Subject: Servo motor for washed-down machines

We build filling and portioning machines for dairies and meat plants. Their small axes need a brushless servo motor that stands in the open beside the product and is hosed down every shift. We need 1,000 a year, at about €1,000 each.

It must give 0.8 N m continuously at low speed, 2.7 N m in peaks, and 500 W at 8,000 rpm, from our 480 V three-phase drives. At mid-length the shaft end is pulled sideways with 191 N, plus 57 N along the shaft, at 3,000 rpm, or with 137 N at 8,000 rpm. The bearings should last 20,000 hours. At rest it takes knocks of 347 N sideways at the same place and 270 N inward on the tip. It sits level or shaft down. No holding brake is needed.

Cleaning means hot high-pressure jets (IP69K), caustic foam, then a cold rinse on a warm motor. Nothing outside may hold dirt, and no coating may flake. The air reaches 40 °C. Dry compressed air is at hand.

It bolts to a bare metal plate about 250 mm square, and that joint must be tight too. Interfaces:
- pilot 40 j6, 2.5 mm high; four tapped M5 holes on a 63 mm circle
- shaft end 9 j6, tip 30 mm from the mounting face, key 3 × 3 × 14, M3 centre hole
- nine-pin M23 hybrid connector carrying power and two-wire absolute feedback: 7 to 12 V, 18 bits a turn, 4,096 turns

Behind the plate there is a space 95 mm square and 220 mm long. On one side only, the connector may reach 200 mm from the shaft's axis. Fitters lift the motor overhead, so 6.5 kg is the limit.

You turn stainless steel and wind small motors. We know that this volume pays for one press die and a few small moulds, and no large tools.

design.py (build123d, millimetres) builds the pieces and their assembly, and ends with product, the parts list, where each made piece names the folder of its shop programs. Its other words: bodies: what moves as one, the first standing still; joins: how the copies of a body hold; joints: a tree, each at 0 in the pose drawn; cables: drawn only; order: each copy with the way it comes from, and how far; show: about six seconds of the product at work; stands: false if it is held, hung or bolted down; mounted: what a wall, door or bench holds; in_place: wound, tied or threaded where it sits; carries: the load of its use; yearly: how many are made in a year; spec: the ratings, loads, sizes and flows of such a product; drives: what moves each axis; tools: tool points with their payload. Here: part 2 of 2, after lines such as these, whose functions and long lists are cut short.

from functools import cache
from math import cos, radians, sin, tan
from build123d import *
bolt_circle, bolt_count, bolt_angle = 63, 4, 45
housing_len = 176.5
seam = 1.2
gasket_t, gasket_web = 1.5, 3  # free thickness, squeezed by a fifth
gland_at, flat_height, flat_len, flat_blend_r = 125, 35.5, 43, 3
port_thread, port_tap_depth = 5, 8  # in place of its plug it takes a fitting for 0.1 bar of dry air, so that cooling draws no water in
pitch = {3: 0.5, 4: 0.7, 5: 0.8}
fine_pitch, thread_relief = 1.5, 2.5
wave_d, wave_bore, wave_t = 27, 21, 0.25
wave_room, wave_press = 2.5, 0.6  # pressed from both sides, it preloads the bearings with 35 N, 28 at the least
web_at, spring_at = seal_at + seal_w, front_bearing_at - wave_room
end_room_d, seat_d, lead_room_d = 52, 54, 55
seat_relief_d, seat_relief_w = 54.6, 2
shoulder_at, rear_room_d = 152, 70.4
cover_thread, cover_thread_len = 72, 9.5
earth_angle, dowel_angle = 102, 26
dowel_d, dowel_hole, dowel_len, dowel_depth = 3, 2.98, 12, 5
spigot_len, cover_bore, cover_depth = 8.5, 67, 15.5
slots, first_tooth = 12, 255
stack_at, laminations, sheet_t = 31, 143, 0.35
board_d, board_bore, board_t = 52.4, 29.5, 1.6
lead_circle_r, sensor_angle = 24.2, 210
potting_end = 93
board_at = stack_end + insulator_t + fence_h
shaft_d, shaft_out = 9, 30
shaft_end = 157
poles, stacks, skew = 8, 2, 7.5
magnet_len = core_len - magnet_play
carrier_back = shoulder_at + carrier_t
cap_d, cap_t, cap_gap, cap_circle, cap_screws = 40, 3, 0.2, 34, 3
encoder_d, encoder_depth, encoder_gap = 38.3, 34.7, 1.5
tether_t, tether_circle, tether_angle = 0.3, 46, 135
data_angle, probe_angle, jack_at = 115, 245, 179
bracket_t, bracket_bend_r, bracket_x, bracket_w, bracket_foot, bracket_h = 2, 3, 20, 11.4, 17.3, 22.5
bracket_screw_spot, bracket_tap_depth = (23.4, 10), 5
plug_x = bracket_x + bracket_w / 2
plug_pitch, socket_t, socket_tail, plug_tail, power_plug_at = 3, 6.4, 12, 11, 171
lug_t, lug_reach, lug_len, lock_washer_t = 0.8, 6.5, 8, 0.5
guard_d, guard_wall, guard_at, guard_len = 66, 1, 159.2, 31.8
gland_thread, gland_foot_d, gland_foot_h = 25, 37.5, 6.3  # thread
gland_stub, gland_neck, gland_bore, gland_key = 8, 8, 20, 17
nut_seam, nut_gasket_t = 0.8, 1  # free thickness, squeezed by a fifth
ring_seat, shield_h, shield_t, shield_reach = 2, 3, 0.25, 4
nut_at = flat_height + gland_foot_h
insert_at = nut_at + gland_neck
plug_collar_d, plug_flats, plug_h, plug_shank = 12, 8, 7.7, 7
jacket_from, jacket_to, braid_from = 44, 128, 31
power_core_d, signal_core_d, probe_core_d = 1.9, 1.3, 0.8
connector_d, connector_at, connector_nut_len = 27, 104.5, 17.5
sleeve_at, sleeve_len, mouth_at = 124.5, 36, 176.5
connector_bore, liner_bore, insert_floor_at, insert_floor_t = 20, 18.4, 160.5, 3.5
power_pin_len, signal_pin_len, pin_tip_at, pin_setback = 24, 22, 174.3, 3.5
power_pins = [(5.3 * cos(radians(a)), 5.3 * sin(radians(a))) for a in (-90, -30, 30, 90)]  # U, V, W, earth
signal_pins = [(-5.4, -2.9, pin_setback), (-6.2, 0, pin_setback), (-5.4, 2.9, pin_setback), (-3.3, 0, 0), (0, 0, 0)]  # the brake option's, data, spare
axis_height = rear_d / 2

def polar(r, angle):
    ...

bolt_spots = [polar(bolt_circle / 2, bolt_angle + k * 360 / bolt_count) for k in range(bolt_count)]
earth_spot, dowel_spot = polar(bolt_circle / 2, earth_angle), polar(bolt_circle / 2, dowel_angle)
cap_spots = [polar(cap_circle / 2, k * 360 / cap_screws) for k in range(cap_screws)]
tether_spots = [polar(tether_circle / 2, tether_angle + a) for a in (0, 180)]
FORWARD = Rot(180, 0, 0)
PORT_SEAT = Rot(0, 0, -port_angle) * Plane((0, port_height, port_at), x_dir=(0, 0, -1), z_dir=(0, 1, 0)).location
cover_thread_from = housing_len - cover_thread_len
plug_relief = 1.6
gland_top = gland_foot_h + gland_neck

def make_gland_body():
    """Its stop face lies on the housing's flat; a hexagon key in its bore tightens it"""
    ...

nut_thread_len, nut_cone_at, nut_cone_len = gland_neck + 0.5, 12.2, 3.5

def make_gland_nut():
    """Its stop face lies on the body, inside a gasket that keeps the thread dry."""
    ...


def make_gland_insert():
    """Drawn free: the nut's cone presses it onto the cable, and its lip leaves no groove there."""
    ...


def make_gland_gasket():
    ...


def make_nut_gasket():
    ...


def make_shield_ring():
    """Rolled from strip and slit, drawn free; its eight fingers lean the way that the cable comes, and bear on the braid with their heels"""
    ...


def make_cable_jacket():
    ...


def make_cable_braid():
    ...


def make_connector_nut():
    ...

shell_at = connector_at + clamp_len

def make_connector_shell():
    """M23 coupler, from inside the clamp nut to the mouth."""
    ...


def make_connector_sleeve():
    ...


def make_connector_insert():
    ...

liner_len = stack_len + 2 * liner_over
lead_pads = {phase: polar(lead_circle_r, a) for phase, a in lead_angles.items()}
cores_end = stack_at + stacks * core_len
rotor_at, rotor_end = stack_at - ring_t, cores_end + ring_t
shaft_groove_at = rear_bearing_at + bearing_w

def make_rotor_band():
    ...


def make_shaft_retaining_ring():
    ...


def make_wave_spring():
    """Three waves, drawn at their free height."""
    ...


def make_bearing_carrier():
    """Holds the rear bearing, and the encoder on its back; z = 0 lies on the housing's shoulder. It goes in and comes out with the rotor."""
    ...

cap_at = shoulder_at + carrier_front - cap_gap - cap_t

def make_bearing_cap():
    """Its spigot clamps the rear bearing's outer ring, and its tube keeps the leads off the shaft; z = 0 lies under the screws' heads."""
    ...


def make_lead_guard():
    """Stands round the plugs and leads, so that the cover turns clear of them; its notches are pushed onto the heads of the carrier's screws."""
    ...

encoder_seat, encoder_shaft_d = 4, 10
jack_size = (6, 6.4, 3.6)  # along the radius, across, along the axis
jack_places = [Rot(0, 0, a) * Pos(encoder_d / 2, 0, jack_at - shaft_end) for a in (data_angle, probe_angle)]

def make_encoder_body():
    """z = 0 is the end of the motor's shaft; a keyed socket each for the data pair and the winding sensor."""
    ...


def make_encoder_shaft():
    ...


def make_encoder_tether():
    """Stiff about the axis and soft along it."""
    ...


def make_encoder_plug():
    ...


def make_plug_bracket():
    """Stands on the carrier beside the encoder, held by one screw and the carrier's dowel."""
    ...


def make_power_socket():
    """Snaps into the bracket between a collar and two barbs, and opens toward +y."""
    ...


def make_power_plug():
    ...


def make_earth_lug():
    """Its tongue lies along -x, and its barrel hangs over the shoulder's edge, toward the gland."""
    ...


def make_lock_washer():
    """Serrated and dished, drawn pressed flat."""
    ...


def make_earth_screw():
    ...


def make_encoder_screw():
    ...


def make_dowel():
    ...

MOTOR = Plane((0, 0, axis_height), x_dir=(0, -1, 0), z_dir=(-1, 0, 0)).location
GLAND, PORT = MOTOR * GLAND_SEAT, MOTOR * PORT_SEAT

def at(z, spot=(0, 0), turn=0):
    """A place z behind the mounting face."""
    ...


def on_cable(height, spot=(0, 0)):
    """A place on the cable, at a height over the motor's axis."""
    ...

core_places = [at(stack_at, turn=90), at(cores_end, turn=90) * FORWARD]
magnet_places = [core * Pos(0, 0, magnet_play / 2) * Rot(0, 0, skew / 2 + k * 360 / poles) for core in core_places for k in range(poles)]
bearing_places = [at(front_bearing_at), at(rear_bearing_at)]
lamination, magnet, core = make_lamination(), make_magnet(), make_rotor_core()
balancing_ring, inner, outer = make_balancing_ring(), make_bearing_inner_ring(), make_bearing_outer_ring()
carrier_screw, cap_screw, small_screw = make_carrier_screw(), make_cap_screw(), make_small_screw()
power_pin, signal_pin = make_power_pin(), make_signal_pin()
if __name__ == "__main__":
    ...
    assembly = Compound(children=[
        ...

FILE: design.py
        *[at(z) * balancing_ring for z in (rotor_at, cores_end)],  # Balancing ring
        *[place * core for place in core_places],  # Rotor core
        *[place * magnet for place in magnet_places],  # Magnet
        at(stack_at) * make_rotor_band(),  # Rotor band-1
        *[place * inner for place in bearing_places],  # Bearing inner ring
        *[place * outer for place in bearing_places],  # Bearing outer ring
        at(shaft_groove_at) * make_shaft_retaining_ring(),  # Shaft retaining ring-1
        at(spring_at - wave_press) * make_wave_spring(),  # Wave spring-1
        at(shoulder_at) * make_bearing_carrier(),  # Bearing carrier-1
        at(shoulder_at - dowel_depth, dowel_spot) * make_dowel(),  # Dowel-1
        *[at(carrier_back, spot) * carrier_screw for spot in bolt_spots],  # Carrier screw
        at(cap_at) * make_bearing_cap(),  # Bearing cap-1
        *[at(cap_at, spot) * FORWARD * cap_screw for spot in cap_spots],  # Cap screw
        at(shaft_end) * make_encoder_body(),  # Encoder body-1
        at(shaft_end) * make_encoder_shaft(),  # Encoder shaft-1
        at(carrier_back, turn=tether_angle) * make_encoder_tether(),  # Encoder tether-1
        at(shaft_end + encoder_seat) * make_encoder_screw(),  # Encoder screw-1
        *[at(carrier_back + tether_t, spot) * small_screw for spot in tether_spots],  # Small screw
        at(carrier_back + bracket_t, bracket_screw_spot) * small_screw,  # Small screw-3
        *[at(shaft_end) * place * make_encoder_plug() for place in jack_places],  # Encoder plug
        at(carrier_back) * make_plug_bracket(),  # Plug bracket-1
        at(power_plug_at, (plug_x, 0)) * make_power_socket(),  # Power socket-1
        at(power_plug_at, (plug_x, 0)) * make_power_plug(),  # Power plug-1
        at(guard_at) * make_lead_guard(),  # Lead guard-1
        at(shoulder_at, earth_spot, earth_angle) * make_earth_lug(),  # Earth lug-1
        at(shoulder_at + lug_t, earth_spot) * make_lock_washer(),  # Lock washer-1
        at(shoulder_at + lug_t + lock_washer_t, earth_spot) * make_earth_screw(),  # Earth screw-1
        on_cable(flat_height) * make_gland_body(),  # Gland body-1
        on_cable(flat_height + (seam - gasket_t) / 2) * make_gland_gasket(),  # Gland gasket-1
        on_cable(flat_height + ring_seat) * make_shield_ring(),  # Shield ring-1
        on_cable(insert_at) * make_gland_insert(),  # Gland insert-1
        on_cable(nut_at + (nut_seam - nut_gasket_t) / 2) * make_nut_gasket(),  # Nut gasket-1
        on_cable(nut_at) * make_gland_nut(),  # Gland nut-1
        on_cable(jacket_from) * make_cable_jacket(),  # Cable jacket-1
        on_cable(braid_from) * make_cable_braid(),  # Cable braid-1
        on_cable(connector_at) * make_connector_nut(),  # Connector nut-1
        on_cable(shell_at) * make_connector_shell(),  # Connector shell-1
        on_cable(sleeve_at) * make_connector_sleeve(),  # Connector sleeve-1
        on_cable(insert_floor_at) * make_connector_insert(),  # Connector insert-1
        *[on_cable(pin_tip_at, spot) * power_pin for spot in power_pins],  # Power pin
        *[on_cable(pin_tip_at - back, (x, y)) * signal_pin for x, y, back in signal_pins],  # Signal pin
    ])


# ---------------------------------------------------------------- wiring

def lead(d, colour, *corners):
    """A lead through corners in the motor's frame, each rounded to a little over three diameters."""
    corners = [(MOTOR * Pos(*c)).position for c in corners]
    ways = [(b - a).normalized() for a, b in zip(corners, corners[1:])]
    stations = [(corners[0], ways[0])]
    for corner, before, after in zip(corners[1:], ways, ways[1:]):
        reach = 3.4 * d * tan(radians(before.get_angle(after)) / 2)
        stations += [(corner - before * reach, before), (corner + after * reach, after)]
    stations.append((corners[-1], ways[-1]))
    return {"d": d, "finish": colour + " plastic", "through": [["frame", [round(v, 2) for v in p], [round(v, 3) for v in way]] for p, way in stations]}


def from_pin(spot, tail, level):
    """From a contact's crimp down through the jacket and the gland, to where the core turns to the rear."""
    x, z = -spot[1], gland_at - spot[0]
    packed_x, packed_z = 0.75 * x, gland_at - 0.75 * spot[0]
    return (x, tail, z), (x, tail - 6, z), (packed_x, jacket_to + 4, packed_z), (packed_x, level, packed_z)


def to_plug(x, y, z, side):
    """Out of a notch of the carrier and round the encoder into the plug (side 1) or its socket (side -1)."""
    return (x, y, z), (15, side * 22, z), (plug_x, side * 16.5, z), (plug_x, plug_tail if side > 0 else -socket_tail, z)


def to_encoder(angle, across, x, y):
    """Out of a notch of the carrier into a plug in the encoder's side."""
    jack = [tuple((Rot(0, 0, angle) * Pos(r, across, jack_at)).position) for r in (27, encoder_d / 2 + jack_size[0] / 2)]
    return (x, y, carrier_back + 2), (*jack[0][:2], jack_at - 9), *jack


power_level, signal_level = 22, 25.3  # heights at which the cable's cores pass the carrier
power_tail = pin_tip_at - power_pin_len
signal_tails = [pin_tip_at - signal_pin_len - back for _, _, back in signal_pins]
lug_spot = polar(bolt_circle / 2 - lug_reach, earth_angle)
cables = []
# Each phase runs from its pin through one way of the plug to the pad of its own name; the stator's leads lie one over the other in the lower notch
for k, (phase, colour, level) in enumerate((("U", "brown", 21.4), ("V", "black", 23.6), ("W", "blue", 25.8))):
    z, pad = power_plug_at + (k - 1) * plug_pitch, lead_pads[phase]
    core = from_pin(power_pins[k], power_tail, power_level)
    cables.append(lead(power_core_d, colour, *core, *to_plug(core[-1][0], power_level, z, 1)))
    cables.append(lead(power_core_d, colour, (*pad, board_at + board_t), (*pad, potting_end + 4), (0, -level, gland_at), *to_plug(0, -level, z, -1)))
core = from_pin(power_pins[3], power_tail, lug_spot[1])
cables.append(lead(power_core_d, "yellow green", *core, (*lug_spot, shoulder_at - lug_len - 4), (*lug_spot, shoulder_at - lug_len)))
for k, (colour, across) in enumerate((("blue", 1), ("light blue", -1))):
    core = from_pin(signal_pins[2 + k], signal_tails[2 + k], signal_level)
    cables.append(lead(signal_core_d, colour, *core, *to_encoder(data_angle, across, core[-1][0], signal_level)))
for k, colour in enumerate(("red", "white")):
    r = lead_circle_r + (k - 0.5) * (probe_core_d + 0.1)
    start = polar(r, sensor_angle)
    cables.append(lead(probe_core_d, colour, (*start, potting_end + 0.9), (*start, potting_end + 5), (*polar(r + 0.5, sensor_angle + 20), gland_at - 12),
                       (*polar(r + 0.5, probe_angle + 5), cap_at - 4), *to_encoder(probe_angle, 2 * k - 1, *polar(r + 0.5, probe_angle + 5))))


# ---------------------------------------------------------------- product

FRONT, REAR, TOP = [1, 0, 0], [-1, 0, 0], [0, 0, 1]


def copies(name, count):
    return [f"{name}-{k + 1}" for k in range(count)]


def put(names, way, travel):
    return {"put": names.split(", ") if isinstance(names, str) else names, "from": way, "travel": travel}


def way_of(place, x, y, z):
    return [round(v, 4) for v in (place * Pos(x, y, z)).position - place.position]


def made(folder, material, finish, **more):
    return {"folder": folder, "material": material, "finish": finish, **more}


def bought(name, material, finish, **more):
    return {"bought": name, "material": material, "finish": finish, **more}


def thread(male, d, lead, start, end):
    return {"male": male, "d": d, "pitch": lead, "from": [0, 0, start], "to": [0, 0, end]}


STAINLESS, BRIGHT = "stainless steel 316", "stainless steel"
BEARING = "sealed ball bearing 6001-2RZ C3, 12x28x8, with non-contact FKM seals and synthetic polyurea grease for 160 C"
ENCODER = "absolute encoder 18 bit + 12 bit, two-wire, 7 to 12 V, 38 mm with 1:3 taper"
CABLE = "hybrid servo cable 600 V 105 C, 4 x 18 AWG + 2 shielded pairs 22 AWG"
SEAL = "PTFE lip seal 12x28x7, greased, in a thin stainless case with a rubber rim"
CONNECTOR = "M23 hybrid connector 9 pins 630 V 30 A"
stack = copies("Lamination", laminations)
liners, wedges, coils, magnets = copies("Slot liner", slots), copies("Slot wedge", slots), copies("Coil", slots), copies("Magnet", stacks * poles)
pins = copies("Power pin", len(power_pins)) + copies("Signal pin", len(signal_pins))

product = {
    "name": "Hygienic stainless servo motor",
    "yearly": 1000,
    "pieces": {
        "Housing": made("housing", STAINLESS, BRIGHT, threads=[
            thread(False, cover_thread, fine_pitch, housing_len, cover_thread_from),
            {"male": False, "d": gland_thread, "pitch": fine_pitch, "from": [0, flat_height, gland_at], "to": [0, lead_room_d / 2, gland_at]},
            {"male": False, "d": port_thread, "pitch": pitch[port_thread], "from": list(PORT_SEAT.position), "to": list((PORT_SEAT * Pos(0, 0, -port_tap_depth)).position)}]),
        "Rear cover": made("cover", STAINLESS, BRIGHT, threads=[thread(True, cover_thread, fine_pitch, -spigot_len, -thread_relief)]),
        "Cover gasket": made("cover_gasket", "silicone", "#5a55e0 plastic"),
        "Flange O-ring": bought("O-ring AS568-150, food grade", "silicone", "#5a55e0 plastic"),
        "Seal case": bought(SEAL, STAINLESS, BRIGHT, grams=7),
        "Seal rim": bought(SEAL, "rubber FKM", "black rubber"),
        "Seal lip": bought(SEAL, "PTFE", "dark grey plastic", flexible=True),
        "Air plug": made("air_plug", STAINLESS, BRIGHT, threads=[thread(True, port_thread, pitch[port_thread], -plug_shank, -plug_relief)]),
        "Plug washer": made("plug_washer", "silicone", "#5a55e0 plastic"),
        "Lamination": made("lamination", "electrical steel M270-35A", "dark grey steel"),
        "End insulator": made("insulator", "PPS-GF40", "black plastic"),
        "Slot liner": bought("creased slot liner of aramid insulating paper 0.25 mm, class H", "aramid paper", "#efe6cf plastic", flexible=True),
        "Slot wedge": bought("folded T strip of aramid insulating paper 0.25 mm, class H", "aramid paper", "#efe6cf plastic", flexible=True),
        "Coil": bought("enamelled copper winding wire 0.425 mm class H for inverter duty, 60 turns", "copper", "copper", grams=10),
        "Winding board": made("winding_board", "FR4", "green plastic"),
        "Winding sensor": bought("Pt1000 winding temperature sensor in a polyimide sleeve, class H", "polyimide", "#c8862a plastic"),
        "Potting": bought("epoxy potting resin with 70% alumina", "epoxy resin", "#8a4a3c plastic", grams=59),
        "Shaft": made("shaft", STAINLESS, BRIGHT),
        "Key": bought("parallel key DIN 6885 A 3x3x14 A4", STAINLESS, BRIGHT),
        "Core key": bought("parallel key DIN 6885 A 5x5x45", "steel C45", "bright steel"),
        "Wear sleeve": bought("thin-wall shaft wear sleeve 12x10, stainless, hard-coated to over 60 HRC and ground", "stainless steel 304", BRIGHT),
        "Slinger": made("slinger", "PTFE", "#f4f4f4 plastic"),
        "Balancing ring": made("balancing_ring", "brass C360", "brass"),
        "Rotor core": made("rotor_core", "free-cutting steel 11SMnPb30", "blackened steel"),
        "Magnet": bought(f"NdFeB N38UH rotor magnet {magnet_len} x 8.85 x 2.7", "NdFeB", "nickel", grams=4.1),
        "Rotor band": bought("aramid cord, wetted with epoxy", "aramid cord", "#c9a93a plastic", grams=1.5),
        "Bearing inner ring": bought(BEARING, "bearing steel 100Cr6", "bright steel", grams=6),
        "Bearing outer ring": bought(BEARING, "bearing steel 100Cr6", "bright steel", grams=16),
        "Shaft retaining ring": bought("retaining ring DIN 471 12x1", "stainless spring steel 301", BRIGHT, flexible=True),
        "Wave spring": bought(f"wave spring washer {wave_bore}x{wave_d}x{wave_t} for bearing preload", "spring steel", "blackened steel", flexible=True),
        "Bearing carrier": made("carrier", "stainless steel 303", BRIGHT),
        "Dowel": {"bought": f"ISO2338 {dowel_d}x{dowel_len}"},
        "Carrier screw": {"bought": "ISO4762 M4x12"},
        "Bearing cap": made("bearing_cap", "aluminium 6061-T6", "aluminium"),
        "Cap screw": {"bought": "ISO4762 M3x8"},
        "Encoder body": bought(ENCODER, "aluminium", "dark grey paint", grams=62),
        "Encoder shaft": bought(ENCODER, "stainless steel 304", BRIGHT, grams=6),
        "Encoder tether": bought(ENCODER, "stainless spring steel 301", BRIGHT, grams=2),
        "Encoder screw": {"bought": "ISO4762 M4x20"},
        "Small screw": {"bought": "ISO4762 M3x6"},
        "Encoder plug": bought("keyed crimp plug 2-way 2 mm pitch", "PA6", "white plastic", grams=0.3),
        "Plug bracket": made("plug_bracket", "structural steel S355", "zinc steel"),
        "Power socket": bought("keyed panel socket 3-way 3 mm pitch 600 V 8.5 A", "PA6 V0", "black plastic", grams=1.5),
        "Power plug": bought("keyed crimp plug 3-way 3 mm pitch 600 V 8.5 A", "PA6 V0", "white plastic", grams=1.2),
        "Lead guard": made("lead_guard", "phenolic laminate", "#6b4426 plastic"),
        "Earth lug": bought("angled earth ring terminal M4 for 18 AWG", "copper", "tin"),
        "Lock washer": bought("serrated safety washer 4.3x7x0.5", "spring steel", "zinc steel"),
        "Earth screw": {"bought": "ISO4762 M4x8"},
        "Gland body": made("gland_body", STAINLESS, BRIGHT, threads=[thread(True, gland_thread, fine_pitch, -gland_stub, -thread_relief),
                                                                   thread(True, gland_thread, fine_pitch, gland_top, gland_foot_h + thread_relief)]),
        "Gland gasket": made("gland_gasket", "silicone", "#a8a8a8 plastic"),
        "Shield ring": bought("EMC contact spring ring 12x20", "stainless spring steel 301", BRIGHT, flexible=True),
        "Gland insert": made("gland_insert", "rubber EPDM", "black rubber"),
        "Nut gasket": made("nut_gasket", "silicone", "#a8a8a8 plastic"),
        "Gland nut": made("gland_nut", STAINLESS, BRIGHT, threads=[thread(False, gland_thread, fine_pitch, 0, nut_thread_len - 0.5)]),
        "Cable jacket": bought(CABLE, "TPU", "#e8690b plastic", grams=22),
        "Cable braid": bought(CABLE, "copper", "tin"),
        "Connector nut": bought(CONNECTOR, "zinc", BRIGHT, grams=35),
        "Connector shell": bought(CONNECTOR, "zinc", BRIGHT, grams=28),
        "Connector sleeve": bought(CONNECTOR, "zinc", "#565c52 paint", grams=45),
        "Connector insert": bought(CONNECTOR, "PA6-GF30 V0", "#c8101a plastic", grams=3),
        "Power pin": bought(CONNECTOR, "brass", "gold", grams=1.2),
        "Signal pin": bought(CONNECTOR, "brass", "gold", grams=0.5),
    },
    "bodies": {
        "frame": ["Housing-1"],
        "rotor": ["Shaft-1", "Key-1", "Core key-1", "Wear sleeve-1", "Slinger-1", "Rotor band-1", "Shaft retaining ring-1", "Encoder shaft-1", "Encoder screw-1", *magnets,
                  *[c for name in ("Balancing ring", "Rotor core", "Bearing inner ring") for c in copies(name, 2)]],
    },
    "joins": [
        *[[a, b, "glue"] for a, b in zip(stack, stack[1:])],  # bonding varnish
        *[[c, "Housing-1", "press"] for c in stack[round(seat_relief_w / sheet_t):]],  # shrunk in
        *[[c, "Potting-1", "glue"] for c in [*coils, *wedges, *copies("End insulator", 2), "Winding board-1", "Winding sensor-1", "Housing-1"]],
        *[[c, "Winding board-1", "solder"] for c in coils],
        *[[c, "Shaft-1", "press"] for c in ["Key-1", "Core key-1", "Wear sleeve-1", "Slinger-1", *copies("Balancing ring", 2), *copies("Bearing inner ring", 2)]],
        *[[c, "Shaft-1", "glue"] for c in copies("Rotor core", stacks)],  # retaining compound takes up the key's play
        *[[c, f"Rotor core-{k // poles + 1}", "glue"] for k, c in enumerate(magnets)],
        *[["Rotor band-1", c, "glue"] for c in magnets],
        # Threads locked with a medium-strength compound, which hand tools undo
        ["Encoder screw-1", "Shaft-1", "glue"], ["Gland body-1", "Housing-1", "glue"],
        *[[c, "Housing-1", "glue"] for c in copies("Carrier screw", bolt_count)],
        *[[c, "Bearing carrier-1", "glue"] for c in [*copies("Cap screw", cap_screws), *copies("Small screw", 3)]],
        ["Shaft retaining ring-1", "Shaft-1", "snap"],
        ["Seal rim-1", "Housing-1", "press"], ["Dowel-1", "Housing-1", "press"],
        *[["Lead guard-1", c, "press"] for c in copies("Carrier screw", bolt_count)],
        ["Flange O-ring-1", "Housing-1", "press"],  # it is stretched into its dovetail
        ["Power socket-1", "Plug bracket-1", "snap"], ["Power plug-1", "Power socket-1", "snap"],
        *[[c, "Encoder body-1", "snap"] for c in copies("Encoder plug", 2)],
        ["Gland insert-1", "Cable jacket-1", "press"],  # the nut's cone squeezes it on
        ["Shield ring-1", "Gland body-1", "press"],  # it springs open in the bore
        ["Connector nut-1", "Cable jacket-1", "crimp"],  # the nut closes a collet on the jacket and can be undone
    ],
    "joints": [{"name": "shaft", "type": "hinge", "on": "frame", "moves": "rotor", "at": [0, 0, axis_height], "axis": FRONT}],
    # 0.8 N m holds at stall, where the copper loses 30 W; 500 W at 8,000 rpm is 0.6 N m, and copper, iron, seal and bearings lose 65 W
    # All twelve coils drive all sixteen magnets; one of each is named
    "drives": [{"joint": "shaft", "by": ["Coil-1", "Magnet-1"], "rated": 0.8, "peak": 2.7, "speed": 48000}],
    # The payload is the rated pull across the middle of the shaft end at 3,000 rpm
    "tools": [{"on": "Shaft-1", "at": [shaft_out / 2, 0, axis_height], "payload_kg": 19.5}],
    # Rails, all from the drive in its cabinet, which has the fuses, trips on overcurrent and on the winding's temperature,
    # and whose stop button and safe torque-off cut the phases:
    #   400 to 480 V three-phase, 1.4 A (4.8 A peak): pins A, B, C - brown, black, blue 18 AWG - power plug - winding board - coils
    #   protective earth: earth pin - green and yellow 18 AWG - lug on the housing's own screw; the braid lies on the gland's spring ring
    #   pins F, G and their 22 AWG pair serve the longer, braked body; here the pair is cut back and capped inside the jacket
    #   7 to 12 V, 0.15 A on the feedback port's data pair: pins E, H - blue, white and blue 22 AWG - encoder
    #   Pt1000 in the end turns - red, white - the encoder's temperature input
    "cables": cables,
    "order": [
        {"group": "stator", "steps": [
            {"put": stack[:1]}, *[put(c, REAR, 2) for c in stack[1:]],
            put(liners, REAR, liner_len), put("End insulator-1", FRONT, 10), put("End insulator-2", REAR, 10),
            {"put": coils, "in_place": "wound"}, put(wedges, REAR, 60),
            put("Winding sensor-1", REAR, 10), put("Winding board-1", REAR, 12)]},
        {"put": ["Housing-1"]},
        put("@stator", REAR, housing_len),
        {"put": ["Potting-1"], "in_place": "poured"},
        put("Dowel-1", REAR, 35),
        # The finished cable goes in while the housing is empty, and its plugs are drawn out of the open end
        put("Gland gasket-1", TOP, 10), put("Gland body-1", TOP, 15), put("Shield ring-1", TOP, 22),
        put("Cable jacket-1, Cable braid-1", TOP, 25), put("Gland insert-1", TOP, 85), put("Nut gasket-1", TOP, 90), put("Gland nut-1", TOP, 90),
        put(["Connector nut-1", "Connector shell-1", "Connector sleeve-1", "Connector insert-1", *pins], TOP, 30),
        put("Earth lug-1", REAR, 35), put("Lock washer-1", REAR, 30), put("Earth screw-1", REAR, 35),
        put("Wave spring-1", REAR, housing_len),
        {"group": "carrier", "steps": [
            {"put": ["Bearing carrier-1"]}, put("Bearing inner ring-2, Bearing outer ring-2", FRONT, 12),
            put("Bearing cap-1", FRONT, 6), put(copies("Cap screw", cap_screws), FRONT, 10)]},
        # Both bearings are pressed on by their inner rings, on the bench
        {"group": "rotor", "steps": [
            {"put": ["Shaft-1"]},
            put("Balancing ring-1", REAR, 135), put("Core key-1", TOP, 8),
            put("Rotor core-1", REAR, 130), put("Rotor core-2", REAR, 105), put("Balancing ring-2", REAR, 80),
            *[put(c, way_of(place, 1, 0, 0), 6) for c, place in zip(magnets, magnet_places)],
            {"put": ["Rotor band-1"], "in_place": "wound"},
            put("Bearing inner ring-1, Bearing outer ring-1", FRONT, 55), put("Wear sleeve-1", FRONT, 45),
            put("@carrier", REAR, 65), put("Shaft retaining ring-1", REAR, 12)]},
        put("@rotor", REAR, housing_len + shaft_out + 5), put(copies("Carrier screw", bolt_count), REAR, 35),
        put("Encoder body-1, Encoder shaft-1, Encoder tether-1", REAR, 30), put("Encoder screw-1", REAR, 48),
        put("Small screw-1, Small screw-2", REAR, 38),
        {"group": "bracket", "steps": [{"put": ["Plug bracket-1"]}, put("Power socket-1", [0, 0, -1], 8)]},
        put("@bracket", REAR, 30), put("Small screw-3", REAR, 38),
        {"put": ["Power plug-1"], "path": [[0, 0, 8.2], [-30, 0, 0]]},
        *[put(c, way_of(at(0) * place, 1, 0, 0), 5) for c, place in zip(copies("Encoder plug", 2), jack_places)],
        put("Lead guard-1", REAR, 30),
        {"group": "cover", "steps": [{"put": ["Rear cover-1"]}, put("Cover gasket-1", FRONT, 12)]},
        put("@cover", REAR, 25),
        put("Seal case-1, Seal rim-1, Seal lip-1", FRONT, 40), put("Slinger-1", FRONT, 32), put("Key-1", TOP, 6),
        {"group": "plug", "steps": [{"put": ["Air plug-1"]}, put("Plug washer-1", way_of(PORT, 0, 0, -1), 10)]},
        put("@plug", way_of(PORT, 0, 0, 1), 12),
        put("Flange O-ring-1", FRONT, 35),
    ],
    "show": [
        {"move": {"shaft": 90}, "seconds": 0.7}, {"move": {"shaft": 180}, "seconds": 0.7}, {"move": {"shaft": -180}, "seconds": 1.4},
        {"move": {"shaft": 1080}, "seconds": 3.2, "steady": True}],
    "carries": [{"on": ["Shaft-1"], "newtons": 191}],
    "stands": False,
    "mounted": ["Housing-1"],
    "spec": {
        "grams": 5500,
        "volts": 480, "watts": 500, "ip": 69,  # the body is IP69K and the connector only IP67
        "mates": [["Housing-1", f"PCD {bolt_circle}"]],
        "loads": [{"on": "Shaft-1", "newtons": 347, "way": [0, 0, -1], "at": [shaft_out / 2, 0, axis_height]},
                  {"on": "Shaft-1", "newtons": 270, "way": REAR, "at": [shaft_out, 0, axis_height]},
                  {"joint": "shaft", "newton_metres": 2.7}],
    },
}
